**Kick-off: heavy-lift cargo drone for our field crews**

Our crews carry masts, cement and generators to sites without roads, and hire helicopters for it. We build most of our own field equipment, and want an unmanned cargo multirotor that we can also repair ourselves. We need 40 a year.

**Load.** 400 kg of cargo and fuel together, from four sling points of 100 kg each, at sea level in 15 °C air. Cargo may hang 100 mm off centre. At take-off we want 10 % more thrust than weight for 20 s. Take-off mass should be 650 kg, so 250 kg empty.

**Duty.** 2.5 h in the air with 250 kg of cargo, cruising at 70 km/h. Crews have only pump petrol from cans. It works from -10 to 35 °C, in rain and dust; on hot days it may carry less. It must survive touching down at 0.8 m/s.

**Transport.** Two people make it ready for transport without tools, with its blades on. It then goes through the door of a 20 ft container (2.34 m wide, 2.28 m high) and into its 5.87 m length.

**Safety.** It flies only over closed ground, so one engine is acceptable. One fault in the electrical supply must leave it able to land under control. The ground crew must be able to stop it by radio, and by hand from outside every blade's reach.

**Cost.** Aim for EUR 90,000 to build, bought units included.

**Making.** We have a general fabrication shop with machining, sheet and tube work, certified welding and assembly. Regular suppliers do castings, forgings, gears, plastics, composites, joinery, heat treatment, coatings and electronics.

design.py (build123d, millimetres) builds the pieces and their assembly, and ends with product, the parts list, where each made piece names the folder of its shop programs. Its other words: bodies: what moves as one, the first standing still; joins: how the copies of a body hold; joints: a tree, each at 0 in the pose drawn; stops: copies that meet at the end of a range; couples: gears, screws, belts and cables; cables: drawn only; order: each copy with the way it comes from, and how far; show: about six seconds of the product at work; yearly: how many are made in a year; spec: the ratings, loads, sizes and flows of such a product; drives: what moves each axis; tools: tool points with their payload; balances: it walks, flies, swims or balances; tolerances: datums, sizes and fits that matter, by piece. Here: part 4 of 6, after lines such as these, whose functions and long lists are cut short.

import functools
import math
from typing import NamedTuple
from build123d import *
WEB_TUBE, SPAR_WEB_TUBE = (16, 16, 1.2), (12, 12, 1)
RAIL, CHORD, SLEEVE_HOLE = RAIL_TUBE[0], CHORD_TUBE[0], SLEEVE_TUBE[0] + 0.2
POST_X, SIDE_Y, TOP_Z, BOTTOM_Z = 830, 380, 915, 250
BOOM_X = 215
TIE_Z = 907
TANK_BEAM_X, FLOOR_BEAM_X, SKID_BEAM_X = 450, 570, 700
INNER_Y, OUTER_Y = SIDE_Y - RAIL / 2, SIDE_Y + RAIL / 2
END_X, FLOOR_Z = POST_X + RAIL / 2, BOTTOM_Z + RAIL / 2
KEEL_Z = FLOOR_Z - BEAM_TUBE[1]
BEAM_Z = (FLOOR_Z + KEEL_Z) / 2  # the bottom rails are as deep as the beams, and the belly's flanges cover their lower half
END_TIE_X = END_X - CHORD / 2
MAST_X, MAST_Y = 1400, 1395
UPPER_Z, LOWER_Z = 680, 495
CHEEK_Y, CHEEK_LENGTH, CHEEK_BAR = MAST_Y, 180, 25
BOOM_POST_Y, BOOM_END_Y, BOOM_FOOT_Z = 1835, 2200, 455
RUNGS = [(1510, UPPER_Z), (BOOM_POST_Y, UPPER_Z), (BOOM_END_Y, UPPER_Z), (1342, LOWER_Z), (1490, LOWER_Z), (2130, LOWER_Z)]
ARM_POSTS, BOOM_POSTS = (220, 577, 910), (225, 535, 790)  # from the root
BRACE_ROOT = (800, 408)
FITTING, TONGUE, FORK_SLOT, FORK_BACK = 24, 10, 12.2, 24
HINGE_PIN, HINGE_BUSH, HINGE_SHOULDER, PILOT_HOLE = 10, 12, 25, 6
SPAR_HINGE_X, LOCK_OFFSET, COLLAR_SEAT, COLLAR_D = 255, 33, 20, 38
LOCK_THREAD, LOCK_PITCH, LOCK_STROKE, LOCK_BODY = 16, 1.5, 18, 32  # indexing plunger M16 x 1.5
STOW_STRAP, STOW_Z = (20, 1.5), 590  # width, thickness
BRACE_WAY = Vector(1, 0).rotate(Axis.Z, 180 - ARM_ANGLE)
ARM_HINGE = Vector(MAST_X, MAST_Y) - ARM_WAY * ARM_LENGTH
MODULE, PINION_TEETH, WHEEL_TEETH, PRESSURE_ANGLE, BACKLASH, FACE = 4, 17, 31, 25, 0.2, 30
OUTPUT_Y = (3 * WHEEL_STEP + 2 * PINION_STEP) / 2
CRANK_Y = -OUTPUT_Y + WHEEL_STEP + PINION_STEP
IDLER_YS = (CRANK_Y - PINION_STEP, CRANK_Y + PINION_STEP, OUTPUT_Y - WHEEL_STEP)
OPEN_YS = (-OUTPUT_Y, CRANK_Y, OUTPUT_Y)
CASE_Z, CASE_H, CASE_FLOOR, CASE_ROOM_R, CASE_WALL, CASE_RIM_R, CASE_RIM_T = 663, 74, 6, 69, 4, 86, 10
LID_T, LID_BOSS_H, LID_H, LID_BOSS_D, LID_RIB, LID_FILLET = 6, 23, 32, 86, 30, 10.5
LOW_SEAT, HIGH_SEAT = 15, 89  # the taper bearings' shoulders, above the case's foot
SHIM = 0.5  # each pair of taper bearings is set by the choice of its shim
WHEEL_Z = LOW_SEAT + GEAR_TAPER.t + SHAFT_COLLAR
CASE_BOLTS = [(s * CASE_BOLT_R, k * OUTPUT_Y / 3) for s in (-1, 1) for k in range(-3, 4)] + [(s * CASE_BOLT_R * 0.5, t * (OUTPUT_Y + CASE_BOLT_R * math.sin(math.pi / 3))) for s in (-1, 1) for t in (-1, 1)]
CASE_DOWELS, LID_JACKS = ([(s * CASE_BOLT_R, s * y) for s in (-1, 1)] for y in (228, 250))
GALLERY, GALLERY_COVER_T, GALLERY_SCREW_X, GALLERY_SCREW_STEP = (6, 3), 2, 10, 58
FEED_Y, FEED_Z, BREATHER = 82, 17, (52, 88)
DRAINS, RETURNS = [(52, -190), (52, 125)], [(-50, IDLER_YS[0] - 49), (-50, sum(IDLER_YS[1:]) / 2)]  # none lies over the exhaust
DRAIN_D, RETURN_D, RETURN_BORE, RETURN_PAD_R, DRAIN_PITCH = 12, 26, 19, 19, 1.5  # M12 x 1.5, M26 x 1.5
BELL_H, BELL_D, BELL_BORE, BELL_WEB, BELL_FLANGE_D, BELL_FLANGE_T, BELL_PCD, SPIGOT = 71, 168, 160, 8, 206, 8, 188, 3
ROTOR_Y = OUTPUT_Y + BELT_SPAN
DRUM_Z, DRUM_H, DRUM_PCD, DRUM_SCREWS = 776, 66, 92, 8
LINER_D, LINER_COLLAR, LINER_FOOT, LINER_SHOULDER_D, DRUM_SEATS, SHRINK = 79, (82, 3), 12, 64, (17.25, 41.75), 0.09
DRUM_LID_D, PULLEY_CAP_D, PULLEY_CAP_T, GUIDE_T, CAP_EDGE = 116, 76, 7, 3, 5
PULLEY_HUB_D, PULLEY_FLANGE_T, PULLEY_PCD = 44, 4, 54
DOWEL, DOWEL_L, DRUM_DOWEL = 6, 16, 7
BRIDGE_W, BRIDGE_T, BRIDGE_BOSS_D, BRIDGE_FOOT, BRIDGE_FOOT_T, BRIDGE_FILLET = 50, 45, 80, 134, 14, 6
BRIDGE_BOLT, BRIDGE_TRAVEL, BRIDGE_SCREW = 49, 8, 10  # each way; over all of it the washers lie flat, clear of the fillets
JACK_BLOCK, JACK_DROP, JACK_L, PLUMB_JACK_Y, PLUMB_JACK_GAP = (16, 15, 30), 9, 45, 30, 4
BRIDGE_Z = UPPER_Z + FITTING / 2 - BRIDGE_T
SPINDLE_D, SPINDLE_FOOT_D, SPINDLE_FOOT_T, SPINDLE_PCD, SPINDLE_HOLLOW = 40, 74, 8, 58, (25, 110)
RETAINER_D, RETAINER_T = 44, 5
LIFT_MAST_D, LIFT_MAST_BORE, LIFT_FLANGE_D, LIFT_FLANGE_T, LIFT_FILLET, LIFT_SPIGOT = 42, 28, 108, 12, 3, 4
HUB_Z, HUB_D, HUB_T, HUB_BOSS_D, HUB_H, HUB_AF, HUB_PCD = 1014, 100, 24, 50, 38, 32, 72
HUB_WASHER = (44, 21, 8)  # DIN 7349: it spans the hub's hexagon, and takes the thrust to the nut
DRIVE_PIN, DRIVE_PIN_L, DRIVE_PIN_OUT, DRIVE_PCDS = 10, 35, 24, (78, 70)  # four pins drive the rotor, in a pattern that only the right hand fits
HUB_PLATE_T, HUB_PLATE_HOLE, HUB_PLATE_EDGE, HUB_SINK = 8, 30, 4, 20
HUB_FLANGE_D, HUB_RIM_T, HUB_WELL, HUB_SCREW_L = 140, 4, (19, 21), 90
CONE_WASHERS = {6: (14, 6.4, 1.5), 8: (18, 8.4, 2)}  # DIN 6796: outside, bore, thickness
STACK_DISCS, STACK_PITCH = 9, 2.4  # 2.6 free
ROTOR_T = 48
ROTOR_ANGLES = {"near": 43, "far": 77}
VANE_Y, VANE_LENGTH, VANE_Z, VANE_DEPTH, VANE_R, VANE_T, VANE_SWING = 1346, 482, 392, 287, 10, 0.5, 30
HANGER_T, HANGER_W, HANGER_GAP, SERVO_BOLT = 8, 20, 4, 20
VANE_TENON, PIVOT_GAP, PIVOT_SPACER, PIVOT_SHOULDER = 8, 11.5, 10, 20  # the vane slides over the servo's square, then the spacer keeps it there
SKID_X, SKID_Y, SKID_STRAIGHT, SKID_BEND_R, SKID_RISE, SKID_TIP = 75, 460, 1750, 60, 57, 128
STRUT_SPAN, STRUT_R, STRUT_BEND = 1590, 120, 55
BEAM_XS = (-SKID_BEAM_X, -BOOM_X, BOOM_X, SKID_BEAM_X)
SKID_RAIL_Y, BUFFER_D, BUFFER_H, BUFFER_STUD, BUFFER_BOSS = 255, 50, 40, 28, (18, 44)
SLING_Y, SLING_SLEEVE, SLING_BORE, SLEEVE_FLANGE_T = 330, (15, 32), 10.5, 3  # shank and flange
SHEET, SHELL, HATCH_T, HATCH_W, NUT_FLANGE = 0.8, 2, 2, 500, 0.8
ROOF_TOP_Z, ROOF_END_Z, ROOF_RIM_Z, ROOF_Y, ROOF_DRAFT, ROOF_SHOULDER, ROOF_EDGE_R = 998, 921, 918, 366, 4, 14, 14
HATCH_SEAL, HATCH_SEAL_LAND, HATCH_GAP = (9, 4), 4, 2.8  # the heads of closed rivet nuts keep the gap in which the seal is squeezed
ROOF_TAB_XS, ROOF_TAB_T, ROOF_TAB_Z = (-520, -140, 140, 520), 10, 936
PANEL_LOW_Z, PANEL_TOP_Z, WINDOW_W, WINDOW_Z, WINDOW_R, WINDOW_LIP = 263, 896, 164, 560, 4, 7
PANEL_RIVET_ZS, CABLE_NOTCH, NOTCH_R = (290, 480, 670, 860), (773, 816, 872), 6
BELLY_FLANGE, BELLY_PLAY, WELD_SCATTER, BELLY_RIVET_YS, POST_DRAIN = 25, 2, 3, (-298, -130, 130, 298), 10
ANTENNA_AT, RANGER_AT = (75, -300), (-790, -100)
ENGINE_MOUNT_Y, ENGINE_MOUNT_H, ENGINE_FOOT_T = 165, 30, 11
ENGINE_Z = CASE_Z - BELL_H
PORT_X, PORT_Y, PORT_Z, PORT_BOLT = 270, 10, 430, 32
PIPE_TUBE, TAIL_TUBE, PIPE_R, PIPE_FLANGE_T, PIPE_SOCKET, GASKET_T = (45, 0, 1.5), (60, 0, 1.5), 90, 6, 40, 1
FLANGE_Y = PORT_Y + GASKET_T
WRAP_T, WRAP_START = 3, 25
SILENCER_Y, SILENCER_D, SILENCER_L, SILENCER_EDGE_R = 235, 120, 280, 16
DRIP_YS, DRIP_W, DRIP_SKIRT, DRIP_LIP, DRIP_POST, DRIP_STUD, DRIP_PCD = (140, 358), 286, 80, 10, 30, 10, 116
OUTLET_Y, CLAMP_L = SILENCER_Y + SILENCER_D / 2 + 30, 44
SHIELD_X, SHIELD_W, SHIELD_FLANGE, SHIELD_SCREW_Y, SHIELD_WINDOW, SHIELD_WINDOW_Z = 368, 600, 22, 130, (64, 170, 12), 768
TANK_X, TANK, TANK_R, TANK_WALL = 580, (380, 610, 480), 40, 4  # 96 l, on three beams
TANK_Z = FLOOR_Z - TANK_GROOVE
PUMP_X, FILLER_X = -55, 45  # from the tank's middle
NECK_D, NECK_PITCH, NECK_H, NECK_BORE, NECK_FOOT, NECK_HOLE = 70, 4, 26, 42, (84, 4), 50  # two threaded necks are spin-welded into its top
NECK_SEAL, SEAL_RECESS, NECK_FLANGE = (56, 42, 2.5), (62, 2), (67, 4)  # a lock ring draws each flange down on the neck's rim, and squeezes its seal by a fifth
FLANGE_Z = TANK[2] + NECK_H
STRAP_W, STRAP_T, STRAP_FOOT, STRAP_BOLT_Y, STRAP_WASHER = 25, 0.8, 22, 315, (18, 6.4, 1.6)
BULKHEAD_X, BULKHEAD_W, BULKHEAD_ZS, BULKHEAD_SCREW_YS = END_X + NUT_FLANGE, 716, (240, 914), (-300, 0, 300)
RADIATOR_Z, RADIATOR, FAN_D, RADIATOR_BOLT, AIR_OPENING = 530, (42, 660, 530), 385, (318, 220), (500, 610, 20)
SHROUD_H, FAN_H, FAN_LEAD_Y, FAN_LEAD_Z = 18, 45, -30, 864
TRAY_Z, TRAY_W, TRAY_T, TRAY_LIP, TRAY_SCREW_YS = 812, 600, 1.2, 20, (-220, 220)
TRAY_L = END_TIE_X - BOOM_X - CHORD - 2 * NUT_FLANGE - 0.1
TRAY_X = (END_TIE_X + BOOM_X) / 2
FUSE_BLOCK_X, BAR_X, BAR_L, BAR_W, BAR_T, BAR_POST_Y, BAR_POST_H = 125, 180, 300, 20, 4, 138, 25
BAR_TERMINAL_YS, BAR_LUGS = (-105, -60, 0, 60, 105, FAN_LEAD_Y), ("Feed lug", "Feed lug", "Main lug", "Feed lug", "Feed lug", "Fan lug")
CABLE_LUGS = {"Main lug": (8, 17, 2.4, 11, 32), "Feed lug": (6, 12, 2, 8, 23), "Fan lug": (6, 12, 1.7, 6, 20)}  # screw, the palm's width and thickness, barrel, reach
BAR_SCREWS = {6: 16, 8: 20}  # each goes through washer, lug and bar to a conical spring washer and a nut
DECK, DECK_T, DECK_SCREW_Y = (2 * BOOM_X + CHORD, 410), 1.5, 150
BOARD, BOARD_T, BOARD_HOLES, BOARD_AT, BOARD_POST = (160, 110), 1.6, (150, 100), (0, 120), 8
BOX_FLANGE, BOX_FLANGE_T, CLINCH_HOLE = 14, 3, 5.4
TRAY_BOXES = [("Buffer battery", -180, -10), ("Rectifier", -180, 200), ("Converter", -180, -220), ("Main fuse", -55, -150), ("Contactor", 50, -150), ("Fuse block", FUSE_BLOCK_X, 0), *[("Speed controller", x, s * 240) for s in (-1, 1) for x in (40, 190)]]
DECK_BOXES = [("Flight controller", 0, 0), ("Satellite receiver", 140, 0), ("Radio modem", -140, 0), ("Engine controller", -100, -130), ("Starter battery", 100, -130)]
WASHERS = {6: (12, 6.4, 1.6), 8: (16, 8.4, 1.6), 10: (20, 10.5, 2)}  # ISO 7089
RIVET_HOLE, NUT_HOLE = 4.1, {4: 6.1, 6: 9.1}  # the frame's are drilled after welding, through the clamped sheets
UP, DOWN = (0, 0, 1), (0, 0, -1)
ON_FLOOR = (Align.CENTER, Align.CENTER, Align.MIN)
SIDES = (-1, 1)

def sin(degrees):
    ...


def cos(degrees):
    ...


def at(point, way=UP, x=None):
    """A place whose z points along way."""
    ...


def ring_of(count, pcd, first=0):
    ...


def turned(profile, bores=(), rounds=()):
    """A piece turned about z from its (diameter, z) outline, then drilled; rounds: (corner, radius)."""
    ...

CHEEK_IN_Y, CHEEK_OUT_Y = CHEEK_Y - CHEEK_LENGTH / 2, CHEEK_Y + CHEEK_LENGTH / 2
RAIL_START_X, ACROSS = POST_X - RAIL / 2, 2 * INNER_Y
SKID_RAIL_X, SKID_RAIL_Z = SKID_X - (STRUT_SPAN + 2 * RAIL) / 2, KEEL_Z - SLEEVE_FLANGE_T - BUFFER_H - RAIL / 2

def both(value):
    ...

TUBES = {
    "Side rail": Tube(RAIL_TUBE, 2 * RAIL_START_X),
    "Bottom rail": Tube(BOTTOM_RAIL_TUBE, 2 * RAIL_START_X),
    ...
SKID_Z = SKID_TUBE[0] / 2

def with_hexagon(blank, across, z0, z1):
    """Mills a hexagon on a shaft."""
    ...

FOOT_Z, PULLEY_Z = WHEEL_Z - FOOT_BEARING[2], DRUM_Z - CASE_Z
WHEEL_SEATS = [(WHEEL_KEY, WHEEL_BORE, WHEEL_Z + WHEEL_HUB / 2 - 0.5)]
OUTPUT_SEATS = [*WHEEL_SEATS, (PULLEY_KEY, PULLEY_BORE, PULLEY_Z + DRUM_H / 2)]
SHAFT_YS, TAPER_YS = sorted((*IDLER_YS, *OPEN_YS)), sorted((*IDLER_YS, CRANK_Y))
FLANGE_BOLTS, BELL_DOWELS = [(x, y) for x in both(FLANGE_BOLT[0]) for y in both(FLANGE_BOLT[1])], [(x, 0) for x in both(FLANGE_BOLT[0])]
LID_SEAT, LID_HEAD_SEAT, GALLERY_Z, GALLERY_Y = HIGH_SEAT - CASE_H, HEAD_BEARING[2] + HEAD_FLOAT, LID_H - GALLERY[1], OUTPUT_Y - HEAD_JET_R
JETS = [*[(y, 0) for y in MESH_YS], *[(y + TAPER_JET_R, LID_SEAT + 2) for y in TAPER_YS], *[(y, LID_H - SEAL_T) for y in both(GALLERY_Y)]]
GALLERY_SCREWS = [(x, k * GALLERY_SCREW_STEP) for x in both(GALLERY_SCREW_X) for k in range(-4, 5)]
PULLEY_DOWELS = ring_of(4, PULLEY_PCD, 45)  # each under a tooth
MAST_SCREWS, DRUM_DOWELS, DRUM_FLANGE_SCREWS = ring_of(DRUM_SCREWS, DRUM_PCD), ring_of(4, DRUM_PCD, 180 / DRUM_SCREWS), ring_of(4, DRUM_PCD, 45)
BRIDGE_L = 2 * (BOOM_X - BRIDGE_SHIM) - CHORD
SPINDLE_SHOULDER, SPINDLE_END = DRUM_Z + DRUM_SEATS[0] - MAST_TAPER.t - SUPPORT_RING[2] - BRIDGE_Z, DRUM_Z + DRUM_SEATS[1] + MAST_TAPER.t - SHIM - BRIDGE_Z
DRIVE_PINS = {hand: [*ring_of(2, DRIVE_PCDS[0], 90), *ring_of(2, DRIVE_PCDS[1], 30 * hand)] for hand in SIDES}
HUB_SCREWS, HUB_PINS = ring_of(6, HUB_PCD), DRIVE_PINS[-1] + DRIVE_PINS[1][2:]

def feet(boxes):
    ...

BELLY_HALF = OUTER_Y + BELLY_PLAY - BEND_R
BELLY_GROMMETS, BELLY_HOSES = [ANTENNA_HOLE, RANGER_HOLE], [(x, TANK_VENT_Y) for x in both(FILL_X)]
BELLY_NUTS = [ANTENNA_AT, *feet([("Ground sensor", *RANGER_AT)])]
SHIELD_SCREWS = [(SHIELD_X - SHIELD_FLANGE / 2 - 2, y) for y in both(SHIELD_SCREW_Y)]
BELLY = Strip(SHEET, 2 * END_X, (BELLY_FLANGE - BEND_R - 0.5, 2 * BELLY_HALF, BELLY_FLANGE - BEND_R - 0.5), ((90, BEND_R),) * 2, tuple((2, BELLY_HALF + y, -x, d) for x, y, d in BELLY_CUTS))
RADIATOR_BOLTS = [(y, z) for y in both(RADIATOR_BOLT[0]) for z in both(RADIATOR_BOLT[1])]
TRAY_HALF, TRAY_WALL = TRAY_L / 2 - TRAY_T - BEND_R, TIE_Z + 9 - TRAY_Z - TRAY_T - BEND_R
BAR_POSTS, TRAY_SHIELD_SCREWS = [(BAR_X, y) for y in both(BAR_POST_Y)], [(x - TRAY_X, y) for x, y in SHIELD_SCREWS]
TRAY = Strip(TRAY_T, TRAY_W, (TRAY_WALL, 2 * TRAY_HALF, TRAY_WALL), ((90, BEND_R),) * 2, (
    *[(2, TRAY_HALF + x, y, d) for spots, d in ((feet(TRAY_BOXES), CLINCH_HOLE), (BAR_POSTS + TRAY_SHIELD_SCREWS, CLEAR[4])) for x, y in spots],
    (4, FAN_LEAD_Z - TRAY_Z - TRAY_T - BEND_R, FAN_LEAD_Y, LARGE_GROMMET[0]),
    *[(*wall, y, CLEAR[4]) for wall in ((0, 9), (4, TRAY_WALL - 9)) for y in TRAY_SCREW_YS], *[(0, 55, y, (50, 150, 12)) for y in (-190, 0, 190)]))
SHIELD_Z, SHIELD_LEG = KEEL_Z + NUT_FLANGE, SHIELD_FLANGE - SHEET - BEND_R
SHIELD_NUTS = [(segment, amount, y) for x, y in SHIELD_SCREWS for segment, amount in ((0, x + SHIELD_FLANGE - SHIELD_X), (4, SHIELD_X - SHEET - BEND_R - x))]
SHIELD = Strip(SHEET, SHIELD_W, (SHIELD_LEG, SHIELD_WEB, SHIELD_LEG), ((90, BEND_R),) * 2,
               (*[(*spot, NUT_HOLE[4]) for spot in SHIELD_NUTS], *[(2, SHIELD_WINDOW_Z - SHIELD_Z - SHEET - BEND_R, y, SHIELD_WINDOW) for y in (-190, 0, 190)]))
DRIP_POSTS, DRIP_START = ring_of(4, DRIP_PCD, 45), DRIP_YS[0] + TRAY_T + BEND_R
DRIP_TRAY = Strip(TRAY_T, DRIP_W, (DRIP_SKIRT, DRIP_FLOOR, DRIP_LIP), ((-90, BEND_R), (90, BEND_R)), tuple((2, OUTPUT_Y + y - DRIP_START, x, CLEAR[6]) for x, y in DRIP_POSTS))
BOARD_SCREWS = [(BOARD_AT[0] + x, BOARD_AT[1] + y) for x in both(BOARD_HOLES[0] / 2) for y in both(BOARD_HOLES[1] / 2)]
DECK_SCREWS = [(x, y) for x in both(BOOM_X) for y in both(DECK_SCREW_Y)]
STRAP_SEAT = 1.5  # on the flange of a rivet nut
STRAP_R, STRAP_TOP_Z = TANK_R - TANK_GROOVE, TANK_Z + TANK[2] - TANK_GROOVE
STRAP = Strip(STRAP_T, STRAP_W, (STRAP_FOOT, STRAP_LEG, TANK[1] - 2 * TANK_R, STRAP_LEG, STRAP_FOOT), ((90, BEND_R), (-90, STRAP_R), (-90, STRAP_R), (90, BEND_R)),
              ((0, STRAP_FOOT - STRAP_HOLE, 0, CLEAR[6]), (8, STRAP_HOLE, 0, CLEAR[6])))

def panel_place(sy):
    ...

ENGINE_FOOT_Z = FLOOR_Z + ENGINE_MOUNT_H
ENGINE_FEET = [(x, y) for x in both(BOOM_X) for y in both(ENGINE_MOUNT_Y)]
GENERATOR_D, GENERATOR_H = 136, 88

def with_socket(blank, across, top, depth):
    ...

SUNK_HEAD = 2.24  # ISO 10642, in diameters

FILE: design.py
def nut(d, across, height, collar=0):
    with BuildPart() as piece:
        with BuildSketch():
            RegularPolygon(across / 2, 6, major_radius=False)
        extrude(amount=height)
        Cylinder(0.45 * across, height + collar, align=ON_FLOOR)
        Hole(d / 2)
    return piece.part


def dowel(d, length):
    return turned([(0, 0), (0.8 * d, 0), (d, 0.1 * d), (d, length - 0.1 * d), (0.8 * d, length), (0, length)])


def make_clinch_nut():
    return turned([(4, -0.9), (CLINCH_HOLE, -0.9), (CLINCH_HOLE, 0), (7.9, 0), (7.9, 2), (4, 2)])


def make_jack_screw():
    return with_socket(turned([(0, -JACK_L), (6.8, -JACK_L), (8, 0.6 - JACK_L), (8, 0), (0, 0)]), 4, 0, 5)


def blind_rivet(grip):
    return turned([(0, -grip - 4), (4, -grip - 4), (5.8, -grip - 1.6), (4, -grip), (4, 0), (8.4, 0), (8.4, 0.6), (5.4, 1.4), (2.4, 1.7), (2.4, 0.6), (0, 0.6)])


RIVET_NUTS = {4: (9, NUT_FLANGE, 10), 6: (13, STRAP_SEAT, 14)}  # flange, its thickness, length


def rivet_nut(d):
    flange, thickness, length = RIVET_NUTS[d]
    return turned([(d, -length), (NUT_HOLE[d] - 0.04, -length), (NUT_HOLE[d] - 0.04, 0), (flange, 0), (flange, thickness), (d, thickness)])


HATCH_NUT_L, HATCH_NUT_BORE = 14, 11


def make_hatch_nut():
    body = NUT_HOLE[4] - 0.04
    return turned([(0, -HATCH_NUT_L), (body, -HATCH_NUT_L), (body, 0), (RIVET_NUTS[4][0], 0), (RIVET_NUTS[4][0], HATCH_GAP), (4, HATCH_GAP), (4, -HATCH_NUT_BORE), (0, -HATCH_NUT_BORE)])


def tube_plug(stock):
    """Its ribs are 0.6 oversize as sold; they are drawn squeezed to the bore, as one shank"""
    w, h, wall = stock
    with BuildPart() as plug:
        for inset, amount in ((0, 3), (wall, -12)):
            with BuildSketch() as section:
                if h:
                    RectangleRounded(w - 2 * inset, h - 2 * inset, 2 * wall - inset)
                else:
                    Circle(w / 2 - inset)
            extrude(section.sketch, amount)
        chamfer(plug.edges().group_by(Axis.Z)[-1], 1.2)
    return plug.part


def parallel_key(key):
    with BuildPart() as piece:
        with BuildSketch():
            SlotOverall(key[2], key[0])
        extrude(amount=key[1])
    return piece.part


LOCK_NOSE, LOCK_REACH = 5.5, FITTING - 1


def make_lock_body():
    """Its spring holds the pin out."""
    d = LOCK_THREAD
    return with_hexagon(turned([(HINGE_PIN, -LOCK_NOSE), (d - 1.5, -LOCK_NOSE), (d, 0.75 - LOCK_NOSE), (d, 0), (21, 0), (21, 6), (d, 6), (d, LOCK_BODY), (HINGE_PIN, LOCK_BODY)]), 19, 0, 6)


def make_lock_pin():
    d = HINGE_PIN - 0.05
    return turned([(0, -LOCK_REACH), (d - 2, -LOCK_REACH), (d, 1.5 - LOCK_REACH), (d, LOCK_BODY), (14, LOCK_BODY), (14, LOCK_BODY + 5), (20, LOCK_BODY + 8), (20, LOCK_BODY + 12), (0, LOCK_BODY + 13)])


EYE_SHANK, EYE_THREAD, EYE_Z, EYE_R, EYE_BAR = 70, 25, 26, 12.5, 4


def make_sling_eye():
    """Its ring turns on the bolt into line with the sling; both are drawn as one"""
    with BuildPart() as eye:
        with Locations((0, 0, EYE_Z)):
            Torus(EYE_R + EYE_BAR, EYE_BAR, rotation=(90, 0, 0))
        add(turned([(0, -EYE_SHANK), (10, -EYE_SHANK), (10, 0), (30, 0), (30, 7), (20, 12), (0, 12)]))
    return eye.part


def make_stow_strap():
    """Rolled round a post until it is needed; its turns and buckle are one turn"""
    (width, thickness), (post, _, wall) = STOW_STRAP, WEB_TUBE
    with BuildPart() as strap:
        with BuildSketch():
            RectangleRounded(post + 2 * thickness, post + 2 * thickness, 2 * wall + thickness)
            RectangleRounded(post, post, 2 * wall, mode=Mode.SUBTRACT)
        extrude(amount=width / 2, both=True)
    return strap.part


def screw_plug(height):
    return with_socket(turned([(0, -6), (DRAIN_D, -6), (DRAIN_D, 0), (17, 0), (17, height), (0, height)]), 6, height, 2.5)


MOUNT_PLATE = 12


def make_mount_plate():
    return turned([(8, 0), (40, 0), (40, 2), (16, 2), (16, MOUNT_PLATE), (8, MOUNT_PLATE)])


def make_mount_rubber():
    h = ENGINE_MOUNT_H
    return turned([(0, MOUNT_PLATE), (16, MOUNT_PLATE), (16, 2), (40, 2), (40, h - 2), (16, h - 2), (16, h - MOUNT_PLATE), (0, h - MOUNT_PLATE)])


def make_buffer_stud():
    return turned([(0, -2), (BUFFER_D, -2), (BUFFER_D, 0), (10, 0), (10, BUFFER_STUD), (0, BUFFER_STUD)])


def make_buffer_plate():
    return turned([(10, 0), (BUFFER_D, 0), (BUFFER_D, 2), (18, 2), (18, MOUNT_PLATE), (10, MOUNT_PLATE)])


def make_buffer_rubber():
    return turned([(0, MOUNT_PLATE), (18, MOUNT_PLATE), (18, 2), (BUFFER_D, 2), (BUFFER_D, BUFFER_H - 2), (0, BUFFER_H - 2)])


# ---------------------------------------------------------------- where each copy stands, in the order of assembly
# Every screw, nut and plug without a locking insert is set with threadlocker

PLACES, BODIES, JOINS, JOINTS, STOPS, DRIVES, COUPLES = {}, {"frame": []}, [], [], [], [], []
X, Y = Vector(1, 0, 0), Vector(0, 1, 0)
HALF_TURNS = (Rot(0, 0, 0), Rot(0, 0, 180))
ENDS = {-1: "near", 1: "far"}


def copy(piece, place, body="frame"):
    PLACES.setdefault(piece, []).append(place)
    name = f"{piece}-{len(PLACES[piece])}"
    BODIES.setdefault(body, []).append(name)
    return name


def put(copies, way=UP, travel=60):
    return [{"put": [copies] if isinstance(copies, str) else list(copies), "from": [round(v, 5) + 0 for v in way], "travel": travel}]


def group(name, steps, way=UP, travel=60, path=None):
    return [{"group": name, "steps": steps}, {"put": ["@" + name], "path": path} if path else put("@" + name, way, travel)[0]]


def join(how, one, *others):
    JOINS.extend([one, other, how] for other in others)


def fit(piece, places, body="frame", travel=40, joined=None):
    """Screws and the like, each put in along its own z; joined: (how, to what)."""
    steps = {}
    for place in places:
        name = copy(piece, place, body)
        steps.setdefault(tuple(round(v, 5) + 0 for v in place.z_axis.direction), []).append(name)
        if joined:
            join(joined[0], name, *joined[1:])
    return [step for way, names in steps.items() for step in put(names, way, travel)]


def pattern(place, spots, z=0, flip=False):
    return [place * Pos(x, y, z) * Rot(180 * flip, 0, 0) for x, y in spots]


def hinge(name, point, axis=UP, on="frame", **more):
    JOINTS.append({"name": name, "type": "hinge", "on": on, "moves": name, "at": list(point), "axis": list(axis), **more})


def lying(start, way, top=UP):
    """The place of a tube that starts here and runs along way."""
    return at(start, top, way)


def upright(origin, way):
    """The plane of a truss that stands on a line from origin along way."""
    return at((origin[0], origin[1], 0), Vector(way).cross(Vector(UP)), way)


def in_corner(point, z, sx, sy, way=X):
    """A flat fitting of the far right corner, turned over or round to suit this one."""
    return at((sx * point[0], sy * point[1], z), (0, 0, sx * sy), (sx * way.X, sy * way.Y, 0))


def mirrored(vector, sx, sy):
    return Vector(sx * vector.X, sy * vector.Y, 0)


def truss(kind, plane, diagonal, body="frame"):
    """Welds a tapered truss; gives its steps and its top and low chord."""
    place = lambda name: copy(name, plane * TUBES[name].place, body)
    top, low = place(f"{kind} top chord"), place(f"{kind} low chord")
    webs = [place(name) for name in TUBES if name.startswith(kind) and name.split()[-1] in ("post", diagonal)]
    for web in webs:
        join("weld", web, top, low)
    return put(low) + put(webs, plane.z_axis.direction) + put(top), (top, low)


def sleeves(piece, tube, spots, z):
    names = [copy(piece, lying((x, y, z), UP, X)) for x, y in spots]
    join("weld", tube, *names)
    return put(names)

def centre_frame():
    """All seams are TIG welds; those of the sleeves are dressed flush."""
    rail = {(sy, node): copy(piece, lying((-RAIL_START_X, sy * SIDE_Y, z), X)) for sy in SIDES for node, piece, z in ((BOTTOM_Z, "Bottom rail", BEAM_Z), (TOP_Z, "Side rail", TOP_Z))}
    across = lambda piece, x, z: copy(piece, lying((x, -INNER_Y, z), Y) if x > 0 or piece == "Engine beam" else lying((x, INNER_Y, z), -Y))
    standing = lambda piece, x, sy, z: copy(piece, lying((x, sy * SIDE_Y, z), UP, -Y * sy))
    beams = [across(piece, s * x, z) for piece, x, z in (("Engine beam", BOOM_X, BEAM_Z), ("Skid beam", SKID_BEAM_X, BEAM_Z), ("Tank beam", TANK_BEAM_X, BOTTOM_Z), ("Floor beam", FLOOR_BEAM_X, TANK_Z - RAIL / 2)) for s in SIDES]
    corner = {(sx, sy): standing("Corner post", sx * POST_X, sy, KEEL_Z) for sx in SIDES for sy in SIDES}
    posts = {(sx, sy): standing("Side post", sx * BOOM_X, sy, FLOOR_Z) for sx in SIDES for sy in SIDES}
    sills = [across("End sill", x, BOTTOM_Z) for x in both(POST_X)]
    ties, middle = ([across(piece, s * x, z) for s in SIDES] for piece, x, z in (("End tie", END_TIE_X, TIE_Z), ("Middle tie", BOOM_X, TIE_Z)))
    tabs = [copy("Roof tab", at((x - sy * ROOF_TAB_T / 2, sy * INNER_Y, ROOF_RIM_Z), X * sy, Y * sy)) for sy in SIDES for x in ROOF_TAB_XS]
    for beam in beams:
        join("weld", beam, rail[-1, BOTTOM_Z], rail[1, BOTTOM_Z])
    for (sx, sy), post in corner.items():
        join("weld", post, rail[sy, BOTTOM_Z], rail[sy, TOP_Z], sills[sx > 0], ties[sx > 0])
        join("weld", posts[sx, sy], rail[sy, BOTTOM_Z], rail[sy, TOP_Z])
        join("weld", middle[sx > 0], rail[sy, TOP_Z])
    for k, tab in enumerate(tabs):
        join("weld", tab, rail[SIDES[k >= len(ROOF_TAB_XS)], TOP_Z])
    steps = put(rail[-1, BOTTOM_Z]) + put(beams) + put(rail[1, BOTTOM_Z]) + put([*corner.values(), *posts.values()]) + put(sills) + put([rail[sy, TOP_Z] for sy in SIDES]) + put(ties + middle) + put(tabs)
    for k, s in enumerate(SIDES):
        steps += sleeves("Beam sleeve", beams[k], [(s * BOOM_X, CRANK_Y + y) for y in both(ENGINE_MOUNT_Y)], KEEL_Z)
        for piece, beam, x, y in (("Sling sleeve", beams[k], BOOM_X, SLING_Y), ("Buffer boss", beams[k + 2], SKID_BEAM_X, SKID_RAIL_Y)):
            bosses = [copy(piece, Pos(s * x, side * y, KEEL_Z)) for side in SIDES]
            join("weld", beam, *bosses)
            steps += put(bosses, DOWN)
    return steps, rail, corner


LUGS, STOW_POSTS = {}, []
JACK_X, JACK_Z = BOOM_X - (CHORD + JACK_BLOCK[0]) / 2, BRIDGE_Z + BRIDGE_T - JACK_DROP
PLUMB_Y, PLUMB_Z = CHEEK_Y - PLUMB_JACK_Y, BRIDGE_Z - PLUMB_JACK_GAP - JACK_BLOCK[1]


def boom(sy, rail, corner):
    steps, sides, out = [], {}, Y * sy
    for sx in SIDES:
        x, plane = sx * BOOM_X, upright((sx * BOOM_X, 0), out)
        root, chords = truss("Boom", plane * Pos(OUTER_Y, 0, 0), "tie")
        cheek = copy("Boom cheek", at((x + sx * CHORD / 2, sy * CHEEK_Y, (UPPER_Z + LOWER_Z) / 2), -X * sx, -Y * sx))
        ladder = [copy("Ladder chord", plane * Pos(CHEEK_OUT_Y, z, 0)) for z in (UPPER_Z, LOWER_Z)]
        webs = [copy(piece, plane * Pos(y, 0, 0) * TUBES[piece].place) for piece, y in (("Ladder post", BOOM_POST_Y), ("Ladder diagonal", CHEEK_OUT_Y + 35), ("Ladder diagonal", BOOM_POST_Y + 40))]
        end = copy("Ladder end post", lying((x, sy * BOOM_END_Y, BOOM_FOOT_Z), UP, X))
        hangers = [copy(piece, at((x, sy * y, VANE_Z), out, -X * sy)) for piece, y in (("Servo hanger", SERVO_Y), ("Pivot hanger", PIVOT_Y))]
        blocks = [copy("Tension block", place * Pos(0, 0, JACK_DROP - JACK_BLOCK[2]))
                  for place in (Pos(sx * JACK_X, sy * (CHEEK_IN_Y + JACK_BLOCK[1] / 2), JACK_Z), at((sx * JACK_X, sy * PLUMB_Y, PLUMB_Z + JACK_BLOCK[1] / 2), out, X))]
        lugs = {piece: [copy(piece, in_corner(point, z, sx, sy)) for z in zs] for piece, point, zs in (("Post lug", tuple(ARM_HINGE), (TOP_Z, BOTTOM_Z)), ("Cheek lug", (SPAR_HINGE_X, MAST_Y), (UPPER_Z, LOWER_Z)))}
        brace, braces = truss("Arm", upright((sx * BRACE_ROOT[0], sy * BRACE_ROOT[1]), mirrored(BRACE_WAY, sx, sy)), "tie" if sx > 0 else "strut")
        join("weld", cheek, *chords, *ladder, hangers[0], *blocks, *lugs["Cheek lug"])
        join("weld", hangers[1], ladder[1])
        for tube in (*webs, end):
            join("weld", tube, *ladder)
        for k, z in enumerate((TOP_Z, BOTTOM_Z)):
            join("weld", rail[sy, z], chords[k], lugs["Post lug"][k])
            join("weld", lugs["Post lug"][k], corner[sx, sy])
            join("weld", braces[k], lugs["Post lug"][k], lugs["Cheek lug"][k])
        side = root + put(cheek, out) + put(ladder, out) + put(webs, X * sx) + put(end, out) + put(hangers, DOWN) + put(lugs["Cheek lug"], X * sx) + put(blocks, -X * sx)
        name = f"{ENDS[sy]} {'right' if sx > 0 else 'left'}"
        steps += group(f"{name} boom side", side, out) + put(lugs["Post lug"], out) + group(f"{name} brace", brace, UP, 800)
        STOW_POSTS.extend([(webs[0], Pos(x, sy * BOOM_POST_Y, STOW_Z)), (f"Arm long post-{len(PLACES['Arm long post'])}", lying(mirrored(Vector(BRACE_ROOT) + BRACE_WAY * ARM_POSTS[0], sx, sy) + Vector(0, 0, STOW_Z), mirrored(BRACE_WAY, sx, sy)))])
        LUGS[sx, sy], sides[sx] = lugs, (cheek, ladder, end)
    rungs = [copy("Rung", lying((CHORD / 2 - BOOM_X, sy * y, z), X)) for y, z in RUNGS]
    for rung, (y, z) in zip(rungs, RUNGS):
        join("weld", rung, *[cheek if y < CHEEK_OUT_Y else end if y == BOOM_END_Y else ladder[z == LOWER_Z] for cheek, ladder, end in sides.values()])
    return steps + put(rungs[:3]) + put(rungs[3:], DOWN), [end for _, _, end in sides.values()]


SERVO_Y, PIVOT_Y = VANE_Y - HANGER_GAP - HANGER_T, VANE_Y + VANE_LENGTH + PIVOT_GAP


def plugs(piece, tube, ends):
    return fit(piece, ends, joined=("press", tube))


def ends_of(tube):
    piece, _, number = tube.rpartition("-")
    place = PLACES[piece][int(number) - 1]
    return [place * Rot(0, -90, 0), place * Pos(TUBES[piece].length, 0, 0) * Rot(0, 90, 0)]


def airframe():
    steps, rail, corner = centre_frame()
    open_tubes = [("Post plug", post, ends_of(post)[1:]) for post in corner.values()]  # their feet stay open, to drain
    for sy in SIDES:
        welding, ends = boom(sy, rail, corner)
        steps += welding
        open_tubes += [("Ladder plug", end, ends_of(end)) for end in ends]
    for end in open_tubes:
        steps += plugs(*end)
    for (sx, sy), lugs in LUGS.items():
        for piece in lugs:
            for name in lugs[piece]:
                steps += fit("Hinge bush", [Pos(PLACES[piece][int(name.rpartition("-")[2]) - 1].position) * Pos(0, 0, -TONGUE / 2)], travel=20, joined=("press", name))
    for k, s in enumerate(SIDES, 1):
        for piece, x in (("Tank beam", TANK_BEAM_X), ("Skid beam", SKID_BEAM_X)):
            steps += fit("Strap nut", [Pos(s * x, y, FLOOR_Z) for y in both(STRAP_BOLT_Y)], joined=("crimp", f"{piece}-{k}"))
        facing = lambda x, ys, z, way: [at((s * (x + way * CHORD / 2), y, z), X * s * way) for y in ys]
        for tube, places in ((f"End tie-{k}", facing(END_TIE_X, BULKHEAD_SCREW_YS, TIE_Z, 1) + facing(END_TIE_X, TRAY_SCREW_YS, TIE_Z, -1)),
                             (f"Middle tie-{k}", facing(BOOM_X, TRAY_SCREW_YS, TIE_Z, 1) + [Pos(s * BOOM_X, y, TIE_Z + CHORD / 2) for y in both(DECK_SCREW_Y)]),
                             (f"End sill-{k}", facing(END_TIE_X, BULKHEAD_SCREW_YS, BOTTOM_Z, 1))):
            steps += fit("Cover nut", places, joined=("crimp", tube))
    return steps


def panels():
    steps = []
    for sy in SIDES:
        panel = copy(f"{ENDS[sy].title()} panel", panel_place(sy))
        steps += put(panel, X, 1800) + fit("Rivet", [at((x, sy * (INNER_Y - SHEET), z), -Y * sy) for x in (*both(BOOM_X), *both(POST_X)) for z in PANEL_RIVET_ZS])
        steps += fit("Cable grommet", [at((x, sy * (INNER_Y - SHEET), PANEL_TOP_Z), -Y * sy, X * sy) for x in both(sum(CABLE_NOTCH[:2]) / 2)], joined=("glue", panel))
    return steps


def boxes(sheet, place, rows, thickness):
    """Cased units on a sheet whose top face is at place, screwed down into its clinch nuts."""
    nuts = fit("Clinch nut", pattern(place, feet(rows), -thickness, True), joined=("press", sheet))
    return nuts + put([copy(name, place * Pos(x, y, 0)) for name, x, y in rows]) + fit("Screw M4x8", pattern(place, feet(rows), BOX_FLANGE_T))


def underside():
    steps = []
    for x, y in ENGINE_FEET:
        place = Pos(x, CRANK_Y + y, FLOOR_Z)
        steps += put([copy("Mount plate", place), copy("Mount rubber", place), copy("Mount plate", place * Pos(0, 0, ENGINE_MOUNT_H) * Rot(180, 0, 0))])
    steps += fit("Screw M8x60", pattern(Pos(0, CRANK_Y, KEEL_Z), ENGINE_FEET, flip=True), travel=80)
    under = KEEL_Z - SHEET
    pan, below = copy("Belly pan", BELLY.laid(2, BELLY_HALF, lying((0, 0, under), Y))), Pos(0, 0, under)
    belly = put(pan) + fit("Cover nut", pattern(below, BELLY_NUTS, flip=True), joined=("crimp", pan)) + fit("Small grommet", pattern(below, BELLY_GROMMETS, flip=True), joined=("press", pan))
    belly += fit("Large grommet", pattern(below, BELLY_HOSES, flip=True), joined=("press", pan))
    steps += group("belly", belly, DOWN) + fit("Rivet", [at((x, y, under), DOWN) for x in BEAM_XS for y in BELLY_RIVET_YS])
    steps += fit("Antenna", pattern(below, BELLY_NUTS[:1], -NUT_FLANGE, True)) + fit("Ground sensor", pattern(below, [RANGER_AT], -NUT_FLANGE, True))
    steps += fit("Screw M4x14", pattern(below, BELLY_NUTS[1:], -NUT_FLANGE - BOX_FLANGE_T, True))
    eyes = [(x, y) for x in both(BOOM_X) for y in both(SLING_Y)]
    steps += fit("Sling eye", [at((x, y, KEEL_Z - SLEEVE_FLANGE_T), DOWN, X) for x, y in eyes], travel=80)
    steps += fit("Washer M10", pattern(Pos(0, 0, FLOOR_Z), eyes)) + fit("Sling nut", pattern(Pos(0, 0, FLOOR_Z + WASHERS[10][2]), eyes))
    buffers = [(x, y) for x in both(SKID_BEAM_X) for y in both(SKID_RAIL_Y)]
    for place in pattern(Pos(0, 0, SKID_RAIL_Z + RAIL / 2), buffers):
        steps += put([copy("Buffer plate", place), copy("Buffer rubber", place), copy("Buffer stud", place * Pos(0, 0, BUFFER_H))], DOWN)
    rails = [copy("Skid rail", lying((SKID_RAIL_X, y, SKID_RAIL_Z), X)) for y in both(SKID_RAIL_Y)]
    strut_xs = [SKID_X + x for x in both(STRUT_SPAN / 2)]
    ties = [copy("Skid tie", lying((x, RAIL / 2 - SKID_RAIL_Y, SKID_RAIL_Z), Y)) for x in strut_xs]
    gear, ends = put(rails[0]) + put(ties) + put(rails[1]), []
    for sy, rail in zip(SIDES, rails):
        struts = [copy("Skid strut", at((x, sy * (SKID_RAIL_Y + RAIL / 2), SKID_RAIL_Z), -X * sy, Y * sy)) for x in strut_xs]
        reach, rise = SKID_STRAIGHT / 2 + SKID_BEND_R * sin(SKID_RISE) + SKID_TIP * cos(SKID_RISE), SKID_Z + SKID_BEND_R * (1 - cos(SKID_RISE)) + SKID_TIP * sin(SKID_RISE)
        skid = copy("Skid", at((SKID_X - reach, sy * SKID_Y, rise), -Y, (cos(SKID_RISE), 0, -sin(SKID_RISE))))
        join("weld", rail, *ties, *struts)
        join("weld", skid, *struts)
        gear += sleeves("Rail sleeve", rail, [(x, sy * SKID_RAIL_Y) for x in both(SKID_BEAM_X)], SKID_RAIL_Z - RAIL / 2) + put(struts, Y * sy) + put(skid, DOWN)
        ends += [("Skid plug", skid, [at((SKID_X + s * reach, sy * SKID_Y, rise), (s * cos(SKID_RISE), 0, sin(SKID_RISE))) for s in SIDES]), ("Rail plug", rail, ends_of(rail))]
    for end in ends:
        gear += plugs(*end)
    return steps + group("landing gear", gear, DOWN, 120) + fit("Screw M10x35", pattern(Pos(0, 0, SKID_RAIL_Z - RAIL / 2), buffers, flip=True))


def bearing(pieces, place, housing, shaft, outer_body="frame", inner_body="frame"):
    """Its outer and its inner ring."""
    outer, inner = copy(pieces[0], place, outer_body), copy(pieces[1], place, inner_body)
    join("press", outer, housing)
    if shaft:
        join("press", inner, shaft)
    return [outer, inner]


SHAFT_NAMES = dict(zip(SHAFT_YS, ("near output", "near idler", "crankshaft", "middle idler", "far idler", "far output")))


def shaft_place(y, z=0):
    """Turned so that its first tooth points along y, into the next wheel's gap."""
    return Pos(0, y, CASE_Z + z) * Rot(0, 0, 90)


def key_place(place, seat):
    key, d, z = seat
    return place * at((d / 2 - key[3], 0, z), X, UP)


def exhaust():
    """Its steps on the engine, and its tail pipe, which goes in through the panel."""
    silencer, outlet = copy("Silencer", Pos(0, SILENCER_Y, PORT_Z)), (0, OUTLET_Y, PORT_Z)
    tail, clamp = copy("Tail pipe", at(outlet, -X, Y)), copy("Exhaust clamp", at(outlet, Y, -X))
    parts = put(silencer)
    for s in SIDES:
        pipe = copy("Exhaust pipe", at((s * PORT_X, FLANGE_Y + PIPE_FLANGE_T / 2, PORT_Z), (0, 0, s), Y))
        flange = copy("Exhaust flange", at((s * PORT_X, FLANGE_Y, PORT_Z), Y, UP))
        join("weld", pipe, flange, *[silencer] * (s < 0))
        parts += put(pipe, X * s) + put(flange, -Y)
    join("clamp", clamp, tail, silencer)
    steps = fit("Exhaust gasket", [at((x, PORT_Y, PORT_Z), Y, UP) for x in both(PORT_X)])
    steps += group("exhaust", parts + put(clamp, Y), Y, 200) + fit("Screw M8x20", [at((x, FLANGE_Y + PIPE_FLANGE_T, PORT_Z + z), Y) for x in both(PORT_X) for z in both(PORT_BOLT)])
    wraps = [copy("Silencer wrap", PLACES["Silencer"][0]), *[copy("Exhaust wrap", place * Pos(WRAP_START, 0, 0)) for place in PLACES["Exhaust pipe"]]]
    return steps + [{"put": [wrap], "in_place": "wound"} for wrap in wraps], tail


def gearbox():
    """Built on the bench, with clutch bell, generators and pulleys. No press force goes through a roller: the cones go on the loose shafts, the cups and the spherical bearings into case and lid.
    Sleeves through the output shafts' seal bores then bear on the spherical bearings' inner rings, so those seals go in afterwards."""
    foot, joint, middle = Pos(0, 0, CASE_Z), Pos(0, 0, CASE_Z + CASE_H), Pos(0, CRANK_Y, CASE_Z)
    case, lid, outputs = copy("Gear case", foot), copy("Gear lid", joint), [(0, y) for y in both(OUTPUT_Y)]
    seals = {y: copy("Shaft seal", foot * Pos(0, y, SPIGOT + 0.5)) for y in OPEN_YS}
    for seal in seals.values():
        join("press", seal, case)
    steps = put(case) + put(seals[CRANK_Y], UP, 40)
    steps += fit("Dowel", pattern(foot, CASE_DOWELS, CASE_H - CASE_RIM_T) + pattern(middle, BELL_DOWELS, DOWEL_L - BELL_WEB, True), joined=("press", case))
    steps += fit("Drain plug", pattern(foot, DRAINS, flip=True)) + fit("Return nipple", pattern(foot, RETURNS, flip=True))
    steps += put(copy("Clutch bell", middle * Pos(0, 0, -BELL_H)), DOWN) + fit("Screw M8x20", pattern(middle, FLANGE_BOLTS, -BELL_WEB, True), travel=90)
    steps += fit("Cup shim", pattern(foot, [(0, y) for y in TAPER_YS], LOW_SEAT - SHIM), travel=80)
    gears, pressed, dropped, in_lid = [], [], [], put(lid)
    for y, body in SHAFT_NAMES.items():
        shaft = copy("Pinion shaft" if y == CRANK_Y else "Idler shaft" if y in IDLER_YS else "Output shaft", shaft_place(y), body)
        hinge(body, (0, y, CASE_Z))
        bench = put(shaft)
        if y == CRANK_Y:
            gears.append(shaft)
        else:
            gears.append(copy("Gear wheel", shaft_place(y, WHEEL_Z), body))
            join("press", gears[-1], shaft)
            bench += fit("Wheel key", [key_place(shaft_place(y), WHEEL_SEATS[0])], body) + put(gears[-1], UP if y in IDLER_YS else DOWN, 120)
        if y in TAPER_YS:
            (low_cup, low_cone), (high_cup, high_cone) = (bearing(("Bearing cup", "Bearing cone"), at((0, y, CASE_Z + z), way), housing, shaft, inner_body=body) for z, way, housing in ((LOW_SEAT, UP, case), (HIGH_SEAT, DOWN, lid)))
            steps += put(low_cup, UP, 80)
            in_lid += put(high_cup, DOWN)
            dropped += group("pinion" if y == CRANK_Y else body, bench + put(low_cone, DOWN, 80) + put(high_cone), UP, 130)
        else:
            steps += put(bearing(("Foot ring", "Foot rollers"), foot * Pos(0, y, FOOT_Z), case, shaft, inner_body=body), UP, 80)
            in_lid += put(bearing(("Head ring", "Head rollers"), joint * Pos(0, y, 0), lid, shaft, inner_body=body), DOWN)
            pressed += group(body, bench, UP, 130)
    names = list(SHAFT_NAMES.values())
    for follower, driver in ((1, 2), (0, 1), (3, 2), (4, 3), (5, 4)):
        COUPLES.append({"follows": names[follower], "drive": names[driver], "ratio": -PINION_TEETH / WHEEL_TEETH if driver == 2 else -1, "between": [gears[follower], gears[driver]]})
    steps += pressed + put([seals[y] for _, y in outputs], DOWN) + dropped + group("gear lid", in_lid, UP, 120)
    steps += fit("Screw M6x16", pattern(joint, CASE_BOLTS, LID_T)) + fit("Breather", pattern(joint, [BREATHER], LID_T))
    steps += fit("Pulley seal", pattern(joint, outputs, LID_H, True), joined=("press", lid))
    steps[-1].update({"from": UP, "travel": 90})
    steps += fit("Oil nipple", [joint * at((-LID_RIB / 2, FEED_Y, FEED_Z), -X, Y)]) + fit("Oil jet", pattern(joint, [(0, y) for y, _ in JETS], GALLERY_Z))
    steps += put(copy("Gallery cover", joint * Pos(0, 0, LID_H)), UP, 90) + fit("Screw M4x8", pattern(joint, GALLERY_SCREWS, LID_H + GALLERY_COVER_T))
    for _, y in outputs:
        body, place = SHAFT_NAMES[y], shaft_place(y, PULLEY_Z)
        hub, rim = copy("Pulley hub", place, body), copy("Drive pulley", place, body)
        join("press", hub, rim, f"Output shaft-{1 + (y > 0)}")
        pulley = put(hub) + put(rim, UP, 80) + fit("Dowel", pattern(place, PULLEY_DOWELS, DOWEL_L - PULLEY_FLANGE_T, True), body, joined=("press", hub, rim))
        steps += fit("Pulley key", [key_place(shaft_place(y), OUTPUT_SEATS[1])], body) + group(f"{body} pulley", pulley, UP, 80)
        steps += put([copy("Generator stator", foot * Pos(0, y, 0)), copy("Generator rotor", shaft_place(y), body)], DOWN, 40)
        steps += fit("Screw M6x100", pattern(foot * Pos(0, y, 0), FLANGE_BOLTS, -GENERATOR_H, True), travel=110)
    over_silencer, under = foot * Pos(0, OUTPUT_Y, -GENERATOR_H), DRIP_POST + TRAY_T
    steps += fit("Drip post", pattern(over_silencer, DRIP_POSTS, flip=True))
    steps += put(copy("Drip tray", DRIP_TRAY.laid(2, OUTPUT_Y - DRIP_START, over_silencer * lying((0, 0, -under), Y))), DOWN) + fit("Screw M6x10", pattern(over_silencer, DRIP_POSTS, -under, True))
    return group("gearbox", steps, UP, 100)


def power_unit():
    top, crank = Pos(0, CRANK_Y, ENGINE_Z), shaft_place(CRANK_Y, -BELL_H)
    engine = [copy("Engine", top), copy("Crankshaft", crank, "crankshaft")]
    steps = put(engine) + put([copy(piece, crank, "crankshaft") for piece in ("Clutch hub", "Clutch drum")])
    pipes, tail = exhaust()
    steps += pipes + gearbox()
    for s in SIDES:  # in from the side, under the case, for an open spanner
        bolts = [copy("Bell bolt", top * Pos(x, y, BELL_FLANGE_T)) for x, y in ring_of(6, BELL_PCD) if s * x > 0]
        steps += [{"put": bolts, "path": [[0, 0, 25], [s * 360, 0, 0]]}]
    DRIVES.append({"joint": "crankshaft", "by": engine, "rated": 270, "peak": 285, "speed": 34800})
    steps = group("power unit", steps, path=[[0, 0, 48], [1300, 0, 0]]) + put(tail, Y, 160)
    for foot in pattern(Pos(0, CRANK_Y, ENGINE_FOOT_Z + ENGINE_FOOT_T), ENGINE_FEET):
        steps += fit("Screw M8x20", [foot], travel=25)
    return steps

def lift_rotor(sy):
    """The steps for mast and belt, and those for the rotor itself, which goes on last.
    The belt is set to 4 kN a span, which leaves 1 kN in the slack span in hover. Under that pull the upright jack screws tilt the bridge
    about its outer screws until the spindle is plumb, and then the four screws are tightened; all is drawn level"""
    body, output, k = f"{ENDS[sy]} lift rotor", SHAFT_NAMES[sy * OUTPUT_Y], SIDES.index(sy) + 1
    base, spin = Pos(0, sy * ROTOR_Y, 0) * HALF_TURNS[sy < 0], Pos(0, sy * ROTOR_Y, 0) * Rot(0, 0, ROTOR_ANGLES[ENDS[sy]])
    level = lambda z: spin * Pos(0, 0, z)
    bridge, spindle = copy("Bridge", base * Pos(0, 0, BRIDGE_Z)), copy("Spindle", base * Pos(0, 0, BRIDGE_Z))
    steps = put(bridge) + put(spindle, DOWN, 200) + fit("Screw M8x25", pattern(base, ring_of(4, SPINDLE_PCD, 45), BRIDGE_Z - SPINDLE_FOOT_T, True))
    drum, liner, seal = (copy(piece, level(DRUM_Z - z), body) for piece, z in (("Rotor drum", 0), ("Drum liner", 0), ("Drum seal", LINER_FOOT)))
    join("press", liner, drum, seal)
    housing = put(drum) + put(liner, UP, 80)
    for z, way in zip(DRUM_SEATS, (DOWN, UP)):
        housing += put(bearing(("Mast cup", "Mast cone"), spin * at((0, 0, DRUM_Z + z), way), liner, None, body), way)
    housing += put(copy("Support ring", base * Pos(0, 0, BRIDGE_Z + SPINDLE_SHOULDER)), DOWN)
    housing += put(seal, DOWN) + put(copy("Drum flange", level(DRUM_Z - GUIDE_T), body), DOWN) + fit("Screw M4x10", pattern(spin, DRUM_FLANGE_SCREWS, DRUM_Z - GUIDE_T, True), body)
    housing += fit("Dowel", pattern(spin, DRUM_DOWELS, DRUM_Z + DRUM_H - DRUM_DOWEL), body, joined=("press", drum))
    steps += group(f"{ENDS[sy]} drum", housing, UP, 80)
    for piece, z in (("Spindle shim", 0), ("Bearing retainer", SHIM), ("Screw M12x25", SHIM + RETAINER_T)):
        steps += fit(piece, [base * Pos(0, 0, BRIDGE_Z + SPINDLE_END + z)])
    steps += put(copy("Lift mast", level(DRUM_Z + DRUM_H), body))
    steps = group(f"{ENDS[sy]} mast", steps) + put([copy("Bridge shim", at((s * BRIDGE_L / 2, sy * CHEEK_Y, BRIDGE_Z + BRIDGE_T / 2), X * s, Y)) for s in SIDES])
    for piece, z in (("Washer M10", 0), ("Screw M10x35", WASHERS[10][2])):
        steps += fit(piece, [at((s * (BRIDGE_L / 2 - BRIDGE_FOOT_T - z), sy * CHEEK_Y + y, BRIDGE_Z + BRIDGE_T / 2), -X * s) for s in SIDES for y in both(BRIDGE_BOLT)])
    belt = copy("Belt", lying((0, sy * OUTPUT_Y, DRUM_Z + DRUM_H / 2), Y * sy))
    steps += [{"put": [belt], "in_place": "threaded"}]  # dropped over pulley and drum with the bridge slid inward
    for piece, y, z in (("Jack screw", ROTOR_Y - BRIDGE_FOOT / 2 - JACK_L, BRIDGE_Z - JACK_L), ("Plain nut M8", CHEEK_IN_Y, PLUMB_Z)):
        steps += fit(piece, [place for x in both(JACK_X) for place in (at((x, sy * y, JACK_Z), -Y * sy, UP), at((x, sy * PLUMB_Y, z), DOWN, Y))])
    steps += put(copy("Pulley cap", Pos(0, sy * OUTPUT_Y, DRUM_Z + DRUM_H), output)) + fit("Screw M10x25", [Pos(0, sy * OUTPUT_Y, DRUM_Z + DRUM_H + PULLEY_CAP_T)], output)
    lid_z = DRUM_Z + DRUM_H + LIFT_FLANGE_T
    steps += put(copy("Drum lid", level(lid_z), body), UP, 260) + fit("Screw M6x30", pattern(spin, MAST_SCREWS, lid_z + GUIDE_T), body)
    hub = copy("Rotor hub", level(HUB_Z), body)
    steps += group(f"{ENDS[sy]} hub", put(hub) + fit("Drive pin", pattern(spin, DRIVE_PINS[sy], HUB_Z + HUB_T + DRIVE_PIN_OUT - DRIVE_PIN_L), body, joined=("press", hub)), UP, 80)
    steps += fit("Hub washer", [level(HUB_Z + HUB_H)], body) + fit("Nut M20", [level(HUB_Z + HUB_H + HUB_WASHER[2])], body)
    blades = put(copy(f"{ENDS[sy].title()} lift rotor", level(HUB_Z + HUB_T), body)) + put(copy("Hub plate", level(HUB_Z + HUB_T + ROTOR_T), body))
    hinge(body, (0, sy * ROTOR_Y, DRUM_Z))
    COUPLES.append({"follows": body, "drive": output, "between": [drum, f"Drive pulley-{k}"], "belt": belt})
    head, seat = HUB_Z + HUB_T + ROTOR_T + HUB_PLATE_T - (HUB_SINK - SUNK_HEAD * 8) / 2, HUB_Z + HUB_WELL[1]
    blades += fit("Hub screw", pattern(spin, HUB_SCREWS, head), body, 100)
    for piece, z in (("Spring stack", seat), ("Nut M8", seat - STACK_DISCS * STACK_PITCH)):  # in from the side, between hub and drum, then up
        for place in pattern(spin, HUB_SCREWS, z, True):
            out = (place.position - level(z).position).normalized() * HUB_FLANGE_D
            blades += [{"put": [copy(piece, place, body)], "path": [[0, 0, -50], [round(v, 2) for v in out]]}]
    return steps, blades


def bus_bar(place, name):
    """The minus bar with its lugs bolted on. The conical washers are pulled flat."""
    steps = put(copy("Bus bar", place))
    for piece, (d, _, palm, *_) in CABLE_LUGS.items():
        spots = [(0, y) for y, kind in zip(BAR_TERMINAL_YS, BAR_LUGS) if kind == piece]
        for part, z in ((piece, 0), (f"Washer M{d}", palm), (f"Screw M{d}x{BAR_SCREWS[d]}", palm + WASHERS[d][2])):
            steps += fit(part, pattern(place, spots, BAR_T + z))
        for part, z in ((f"Conical washer M{d}", 0), (f"Plain nut M{d}", -CONE_WASHERS[d][2])):
            steps += fit(part, pattern(place, spots, z, True))
    return group(f"{name} bar", steps)


def end_bay(turn, name):
    """Heat shield, tank, radiator and the 48 V bus of one end."""
    floor, out = turn * Pos(TANK_X, 0, TANK_Z), (turn * Pos(1, 0, 0)).position
    stand = turn * Pos(SHIELD_X - SHIELD_FLANGE, 0, SHIELD_Z)
    shield, tank = copy("Heat shield", stand), copy("Fuel tank", floor)
    nuts = fit("Cover nut", [stand * SHIELD.along(segment, amount) * Pos(0, y, 0) * Rot(180, 0, 0) for segment, amount, y in SHIELD_NUTS], joined=("crimp", shield))
    steps = group(f"{name} shield", put(shield) + nuts, UP, 720) + fit("Cover screw", pattern(turn, SHIELD_SCREWS, KEEL_Z - SHEET, True), travel=20)
    pump, filler = floor * Pos(PUMP_X, 0, FLANGE_Z), Pos((floor * Pos(FILLER_X, 0, FLANGE_Z)).position)
    parts = put(tank) + fit("Tank neck", [neck * Pos(0, 0, -NECK_H) for neck in (pump, filler)], joined=("weld", tank))
    parts += fit("Neck seal", [neck * Pos(0, 0, -SEAL_RECESS[1]) for neck in (pump, filler)]) + fit("Fuel pump", [pump], travel=520) + fit("Filler cap", [filler])
    parts += fit("Lock ring", [neck * Pos(0, 0, NECK_FLANGE[1]) for neck in (pump, filler)], travel=60)
    steps += group(f"{name} tank", parts, UP, 700)
    strap_xs = (TANK_BEAM_X, SKID_BEAM_X)
    steps += put([copy("Tank strap", STRAP.laid(4, STRAP.legs[2] / 2, turn * lying((x, 0, STRAP_TOP_Z), Y))) for x in strap_xs], UP, 700)
    for piece, z in (("Strap washer", 0), ("Screw M6x16", STRAP_WASHER[2])):
        steps += fit(piece, pattern(turn, [(x, y) for x in strap_xs for y in both(STRAP_BOLT_Y)], FLOOR_Z + STRAP_SEAT + STRAP_T + z))
    core, bulkhead = turn * at((BULKHEAD_X + SHEET, 0, RADIATOR_Z), X, UP), copy("Bulkhead", turn * at((BULKHEAD_X, 0, BULKHEAD_ZS[0]), X, UP))
    cooler = put(bulkhead) + put(copy("Radiator" if out.X > 0 else "Left radiator", core), out) + fit("Screw M6x10", pattern(core, [(z, y) for y, z in RADIATOR_BOLTS], -SHEET, True))
    cooler += fit("Large grommet", [turn * at((BULKHEAD_X + SHEET, FAN_LEAD_Y, FAN_LEAD_Z), X)], joined=("press", bulkhead))
    steps += group(f"{name} cooler", cooler, out, 100) + fit("Cover screw", [turn * at((BULKHEAD_X + SHEET, y, z), X) for y in BULKHEAD_SCREW_YS for z in (BOTTOM_Z, TIE_Z)])
    shelf, wall = turn * Pos(TRAY_X, 0, TRAY_Z + TRAY_T), lambda s, y, z: turn * at((TRAY_X + s * (TRAY_L / 2 - TRAY_T), y, z), -X * s)
    sheet = copy("Power tray", TRAY.laid(2, TRAY_HALF, shelf * Pos(0, 0, -TRAY_T)))
    tray = put(sheet) + fit("Large grommet", [wall(1, FAN_LEAD_Y, FAN_LEAD_Z)], joined=("press", sheet)) + boxes(sheet, shelf, TRAY_BOXES, TRAY_T)
    tray += fit("Bar insulator", pattern(shelf, BAR_POSTS)) + fit("Screw M4x8", pattern(shelf, BAR_POSTS, -TRAY_T, True))
    tray += bus_bar(shelf * Pos(BAR_X, 0, BAR_POST_H), name) + fit("Screw M4x10", pattern(shelf, BAR_POSTS, BAR_POST_H + BAR_T))
    return steps + group(f"{name} tray", tray, UP, 150) + fit("Cover screw", [wall(s, y, TIE_Z) for s in SIDES for y in TRAY_SCREW_YS] + pattern(shelf, TRAY_SHIELD_SCREWS))


DECK_Z = TIE_Z + CHORD / 2 + NUT_FLANGE


def avionics():
    deck = copy("Avionics deck", Pos(-DECK[0] / 2, 0, DECK_Z))
    steps = put(deck) + fit("Standoff", pattern(Pos(0, 0, DECK_Z), BOARD_SCREWS), joined=("press", deck)) + boxes(deck, Pos(0, 0, DECK_Z + DECK_T), DECK_BOXES, DECK_T)
    steps += put(copy("Control board", Pos(*BOARD_AT, DECK_Z + BOARD_POST))) + fit("Screw M3x6", pattern(Pos(0, 0, DECK_Z + BOARD_POST + BOARD_T), BOARD_SCREWS))
    return group("avionics", steps) + fit("Cover screw", pattern(Pos(0, 0, DECK_Z + DECK_T), DECK_SCREWS))
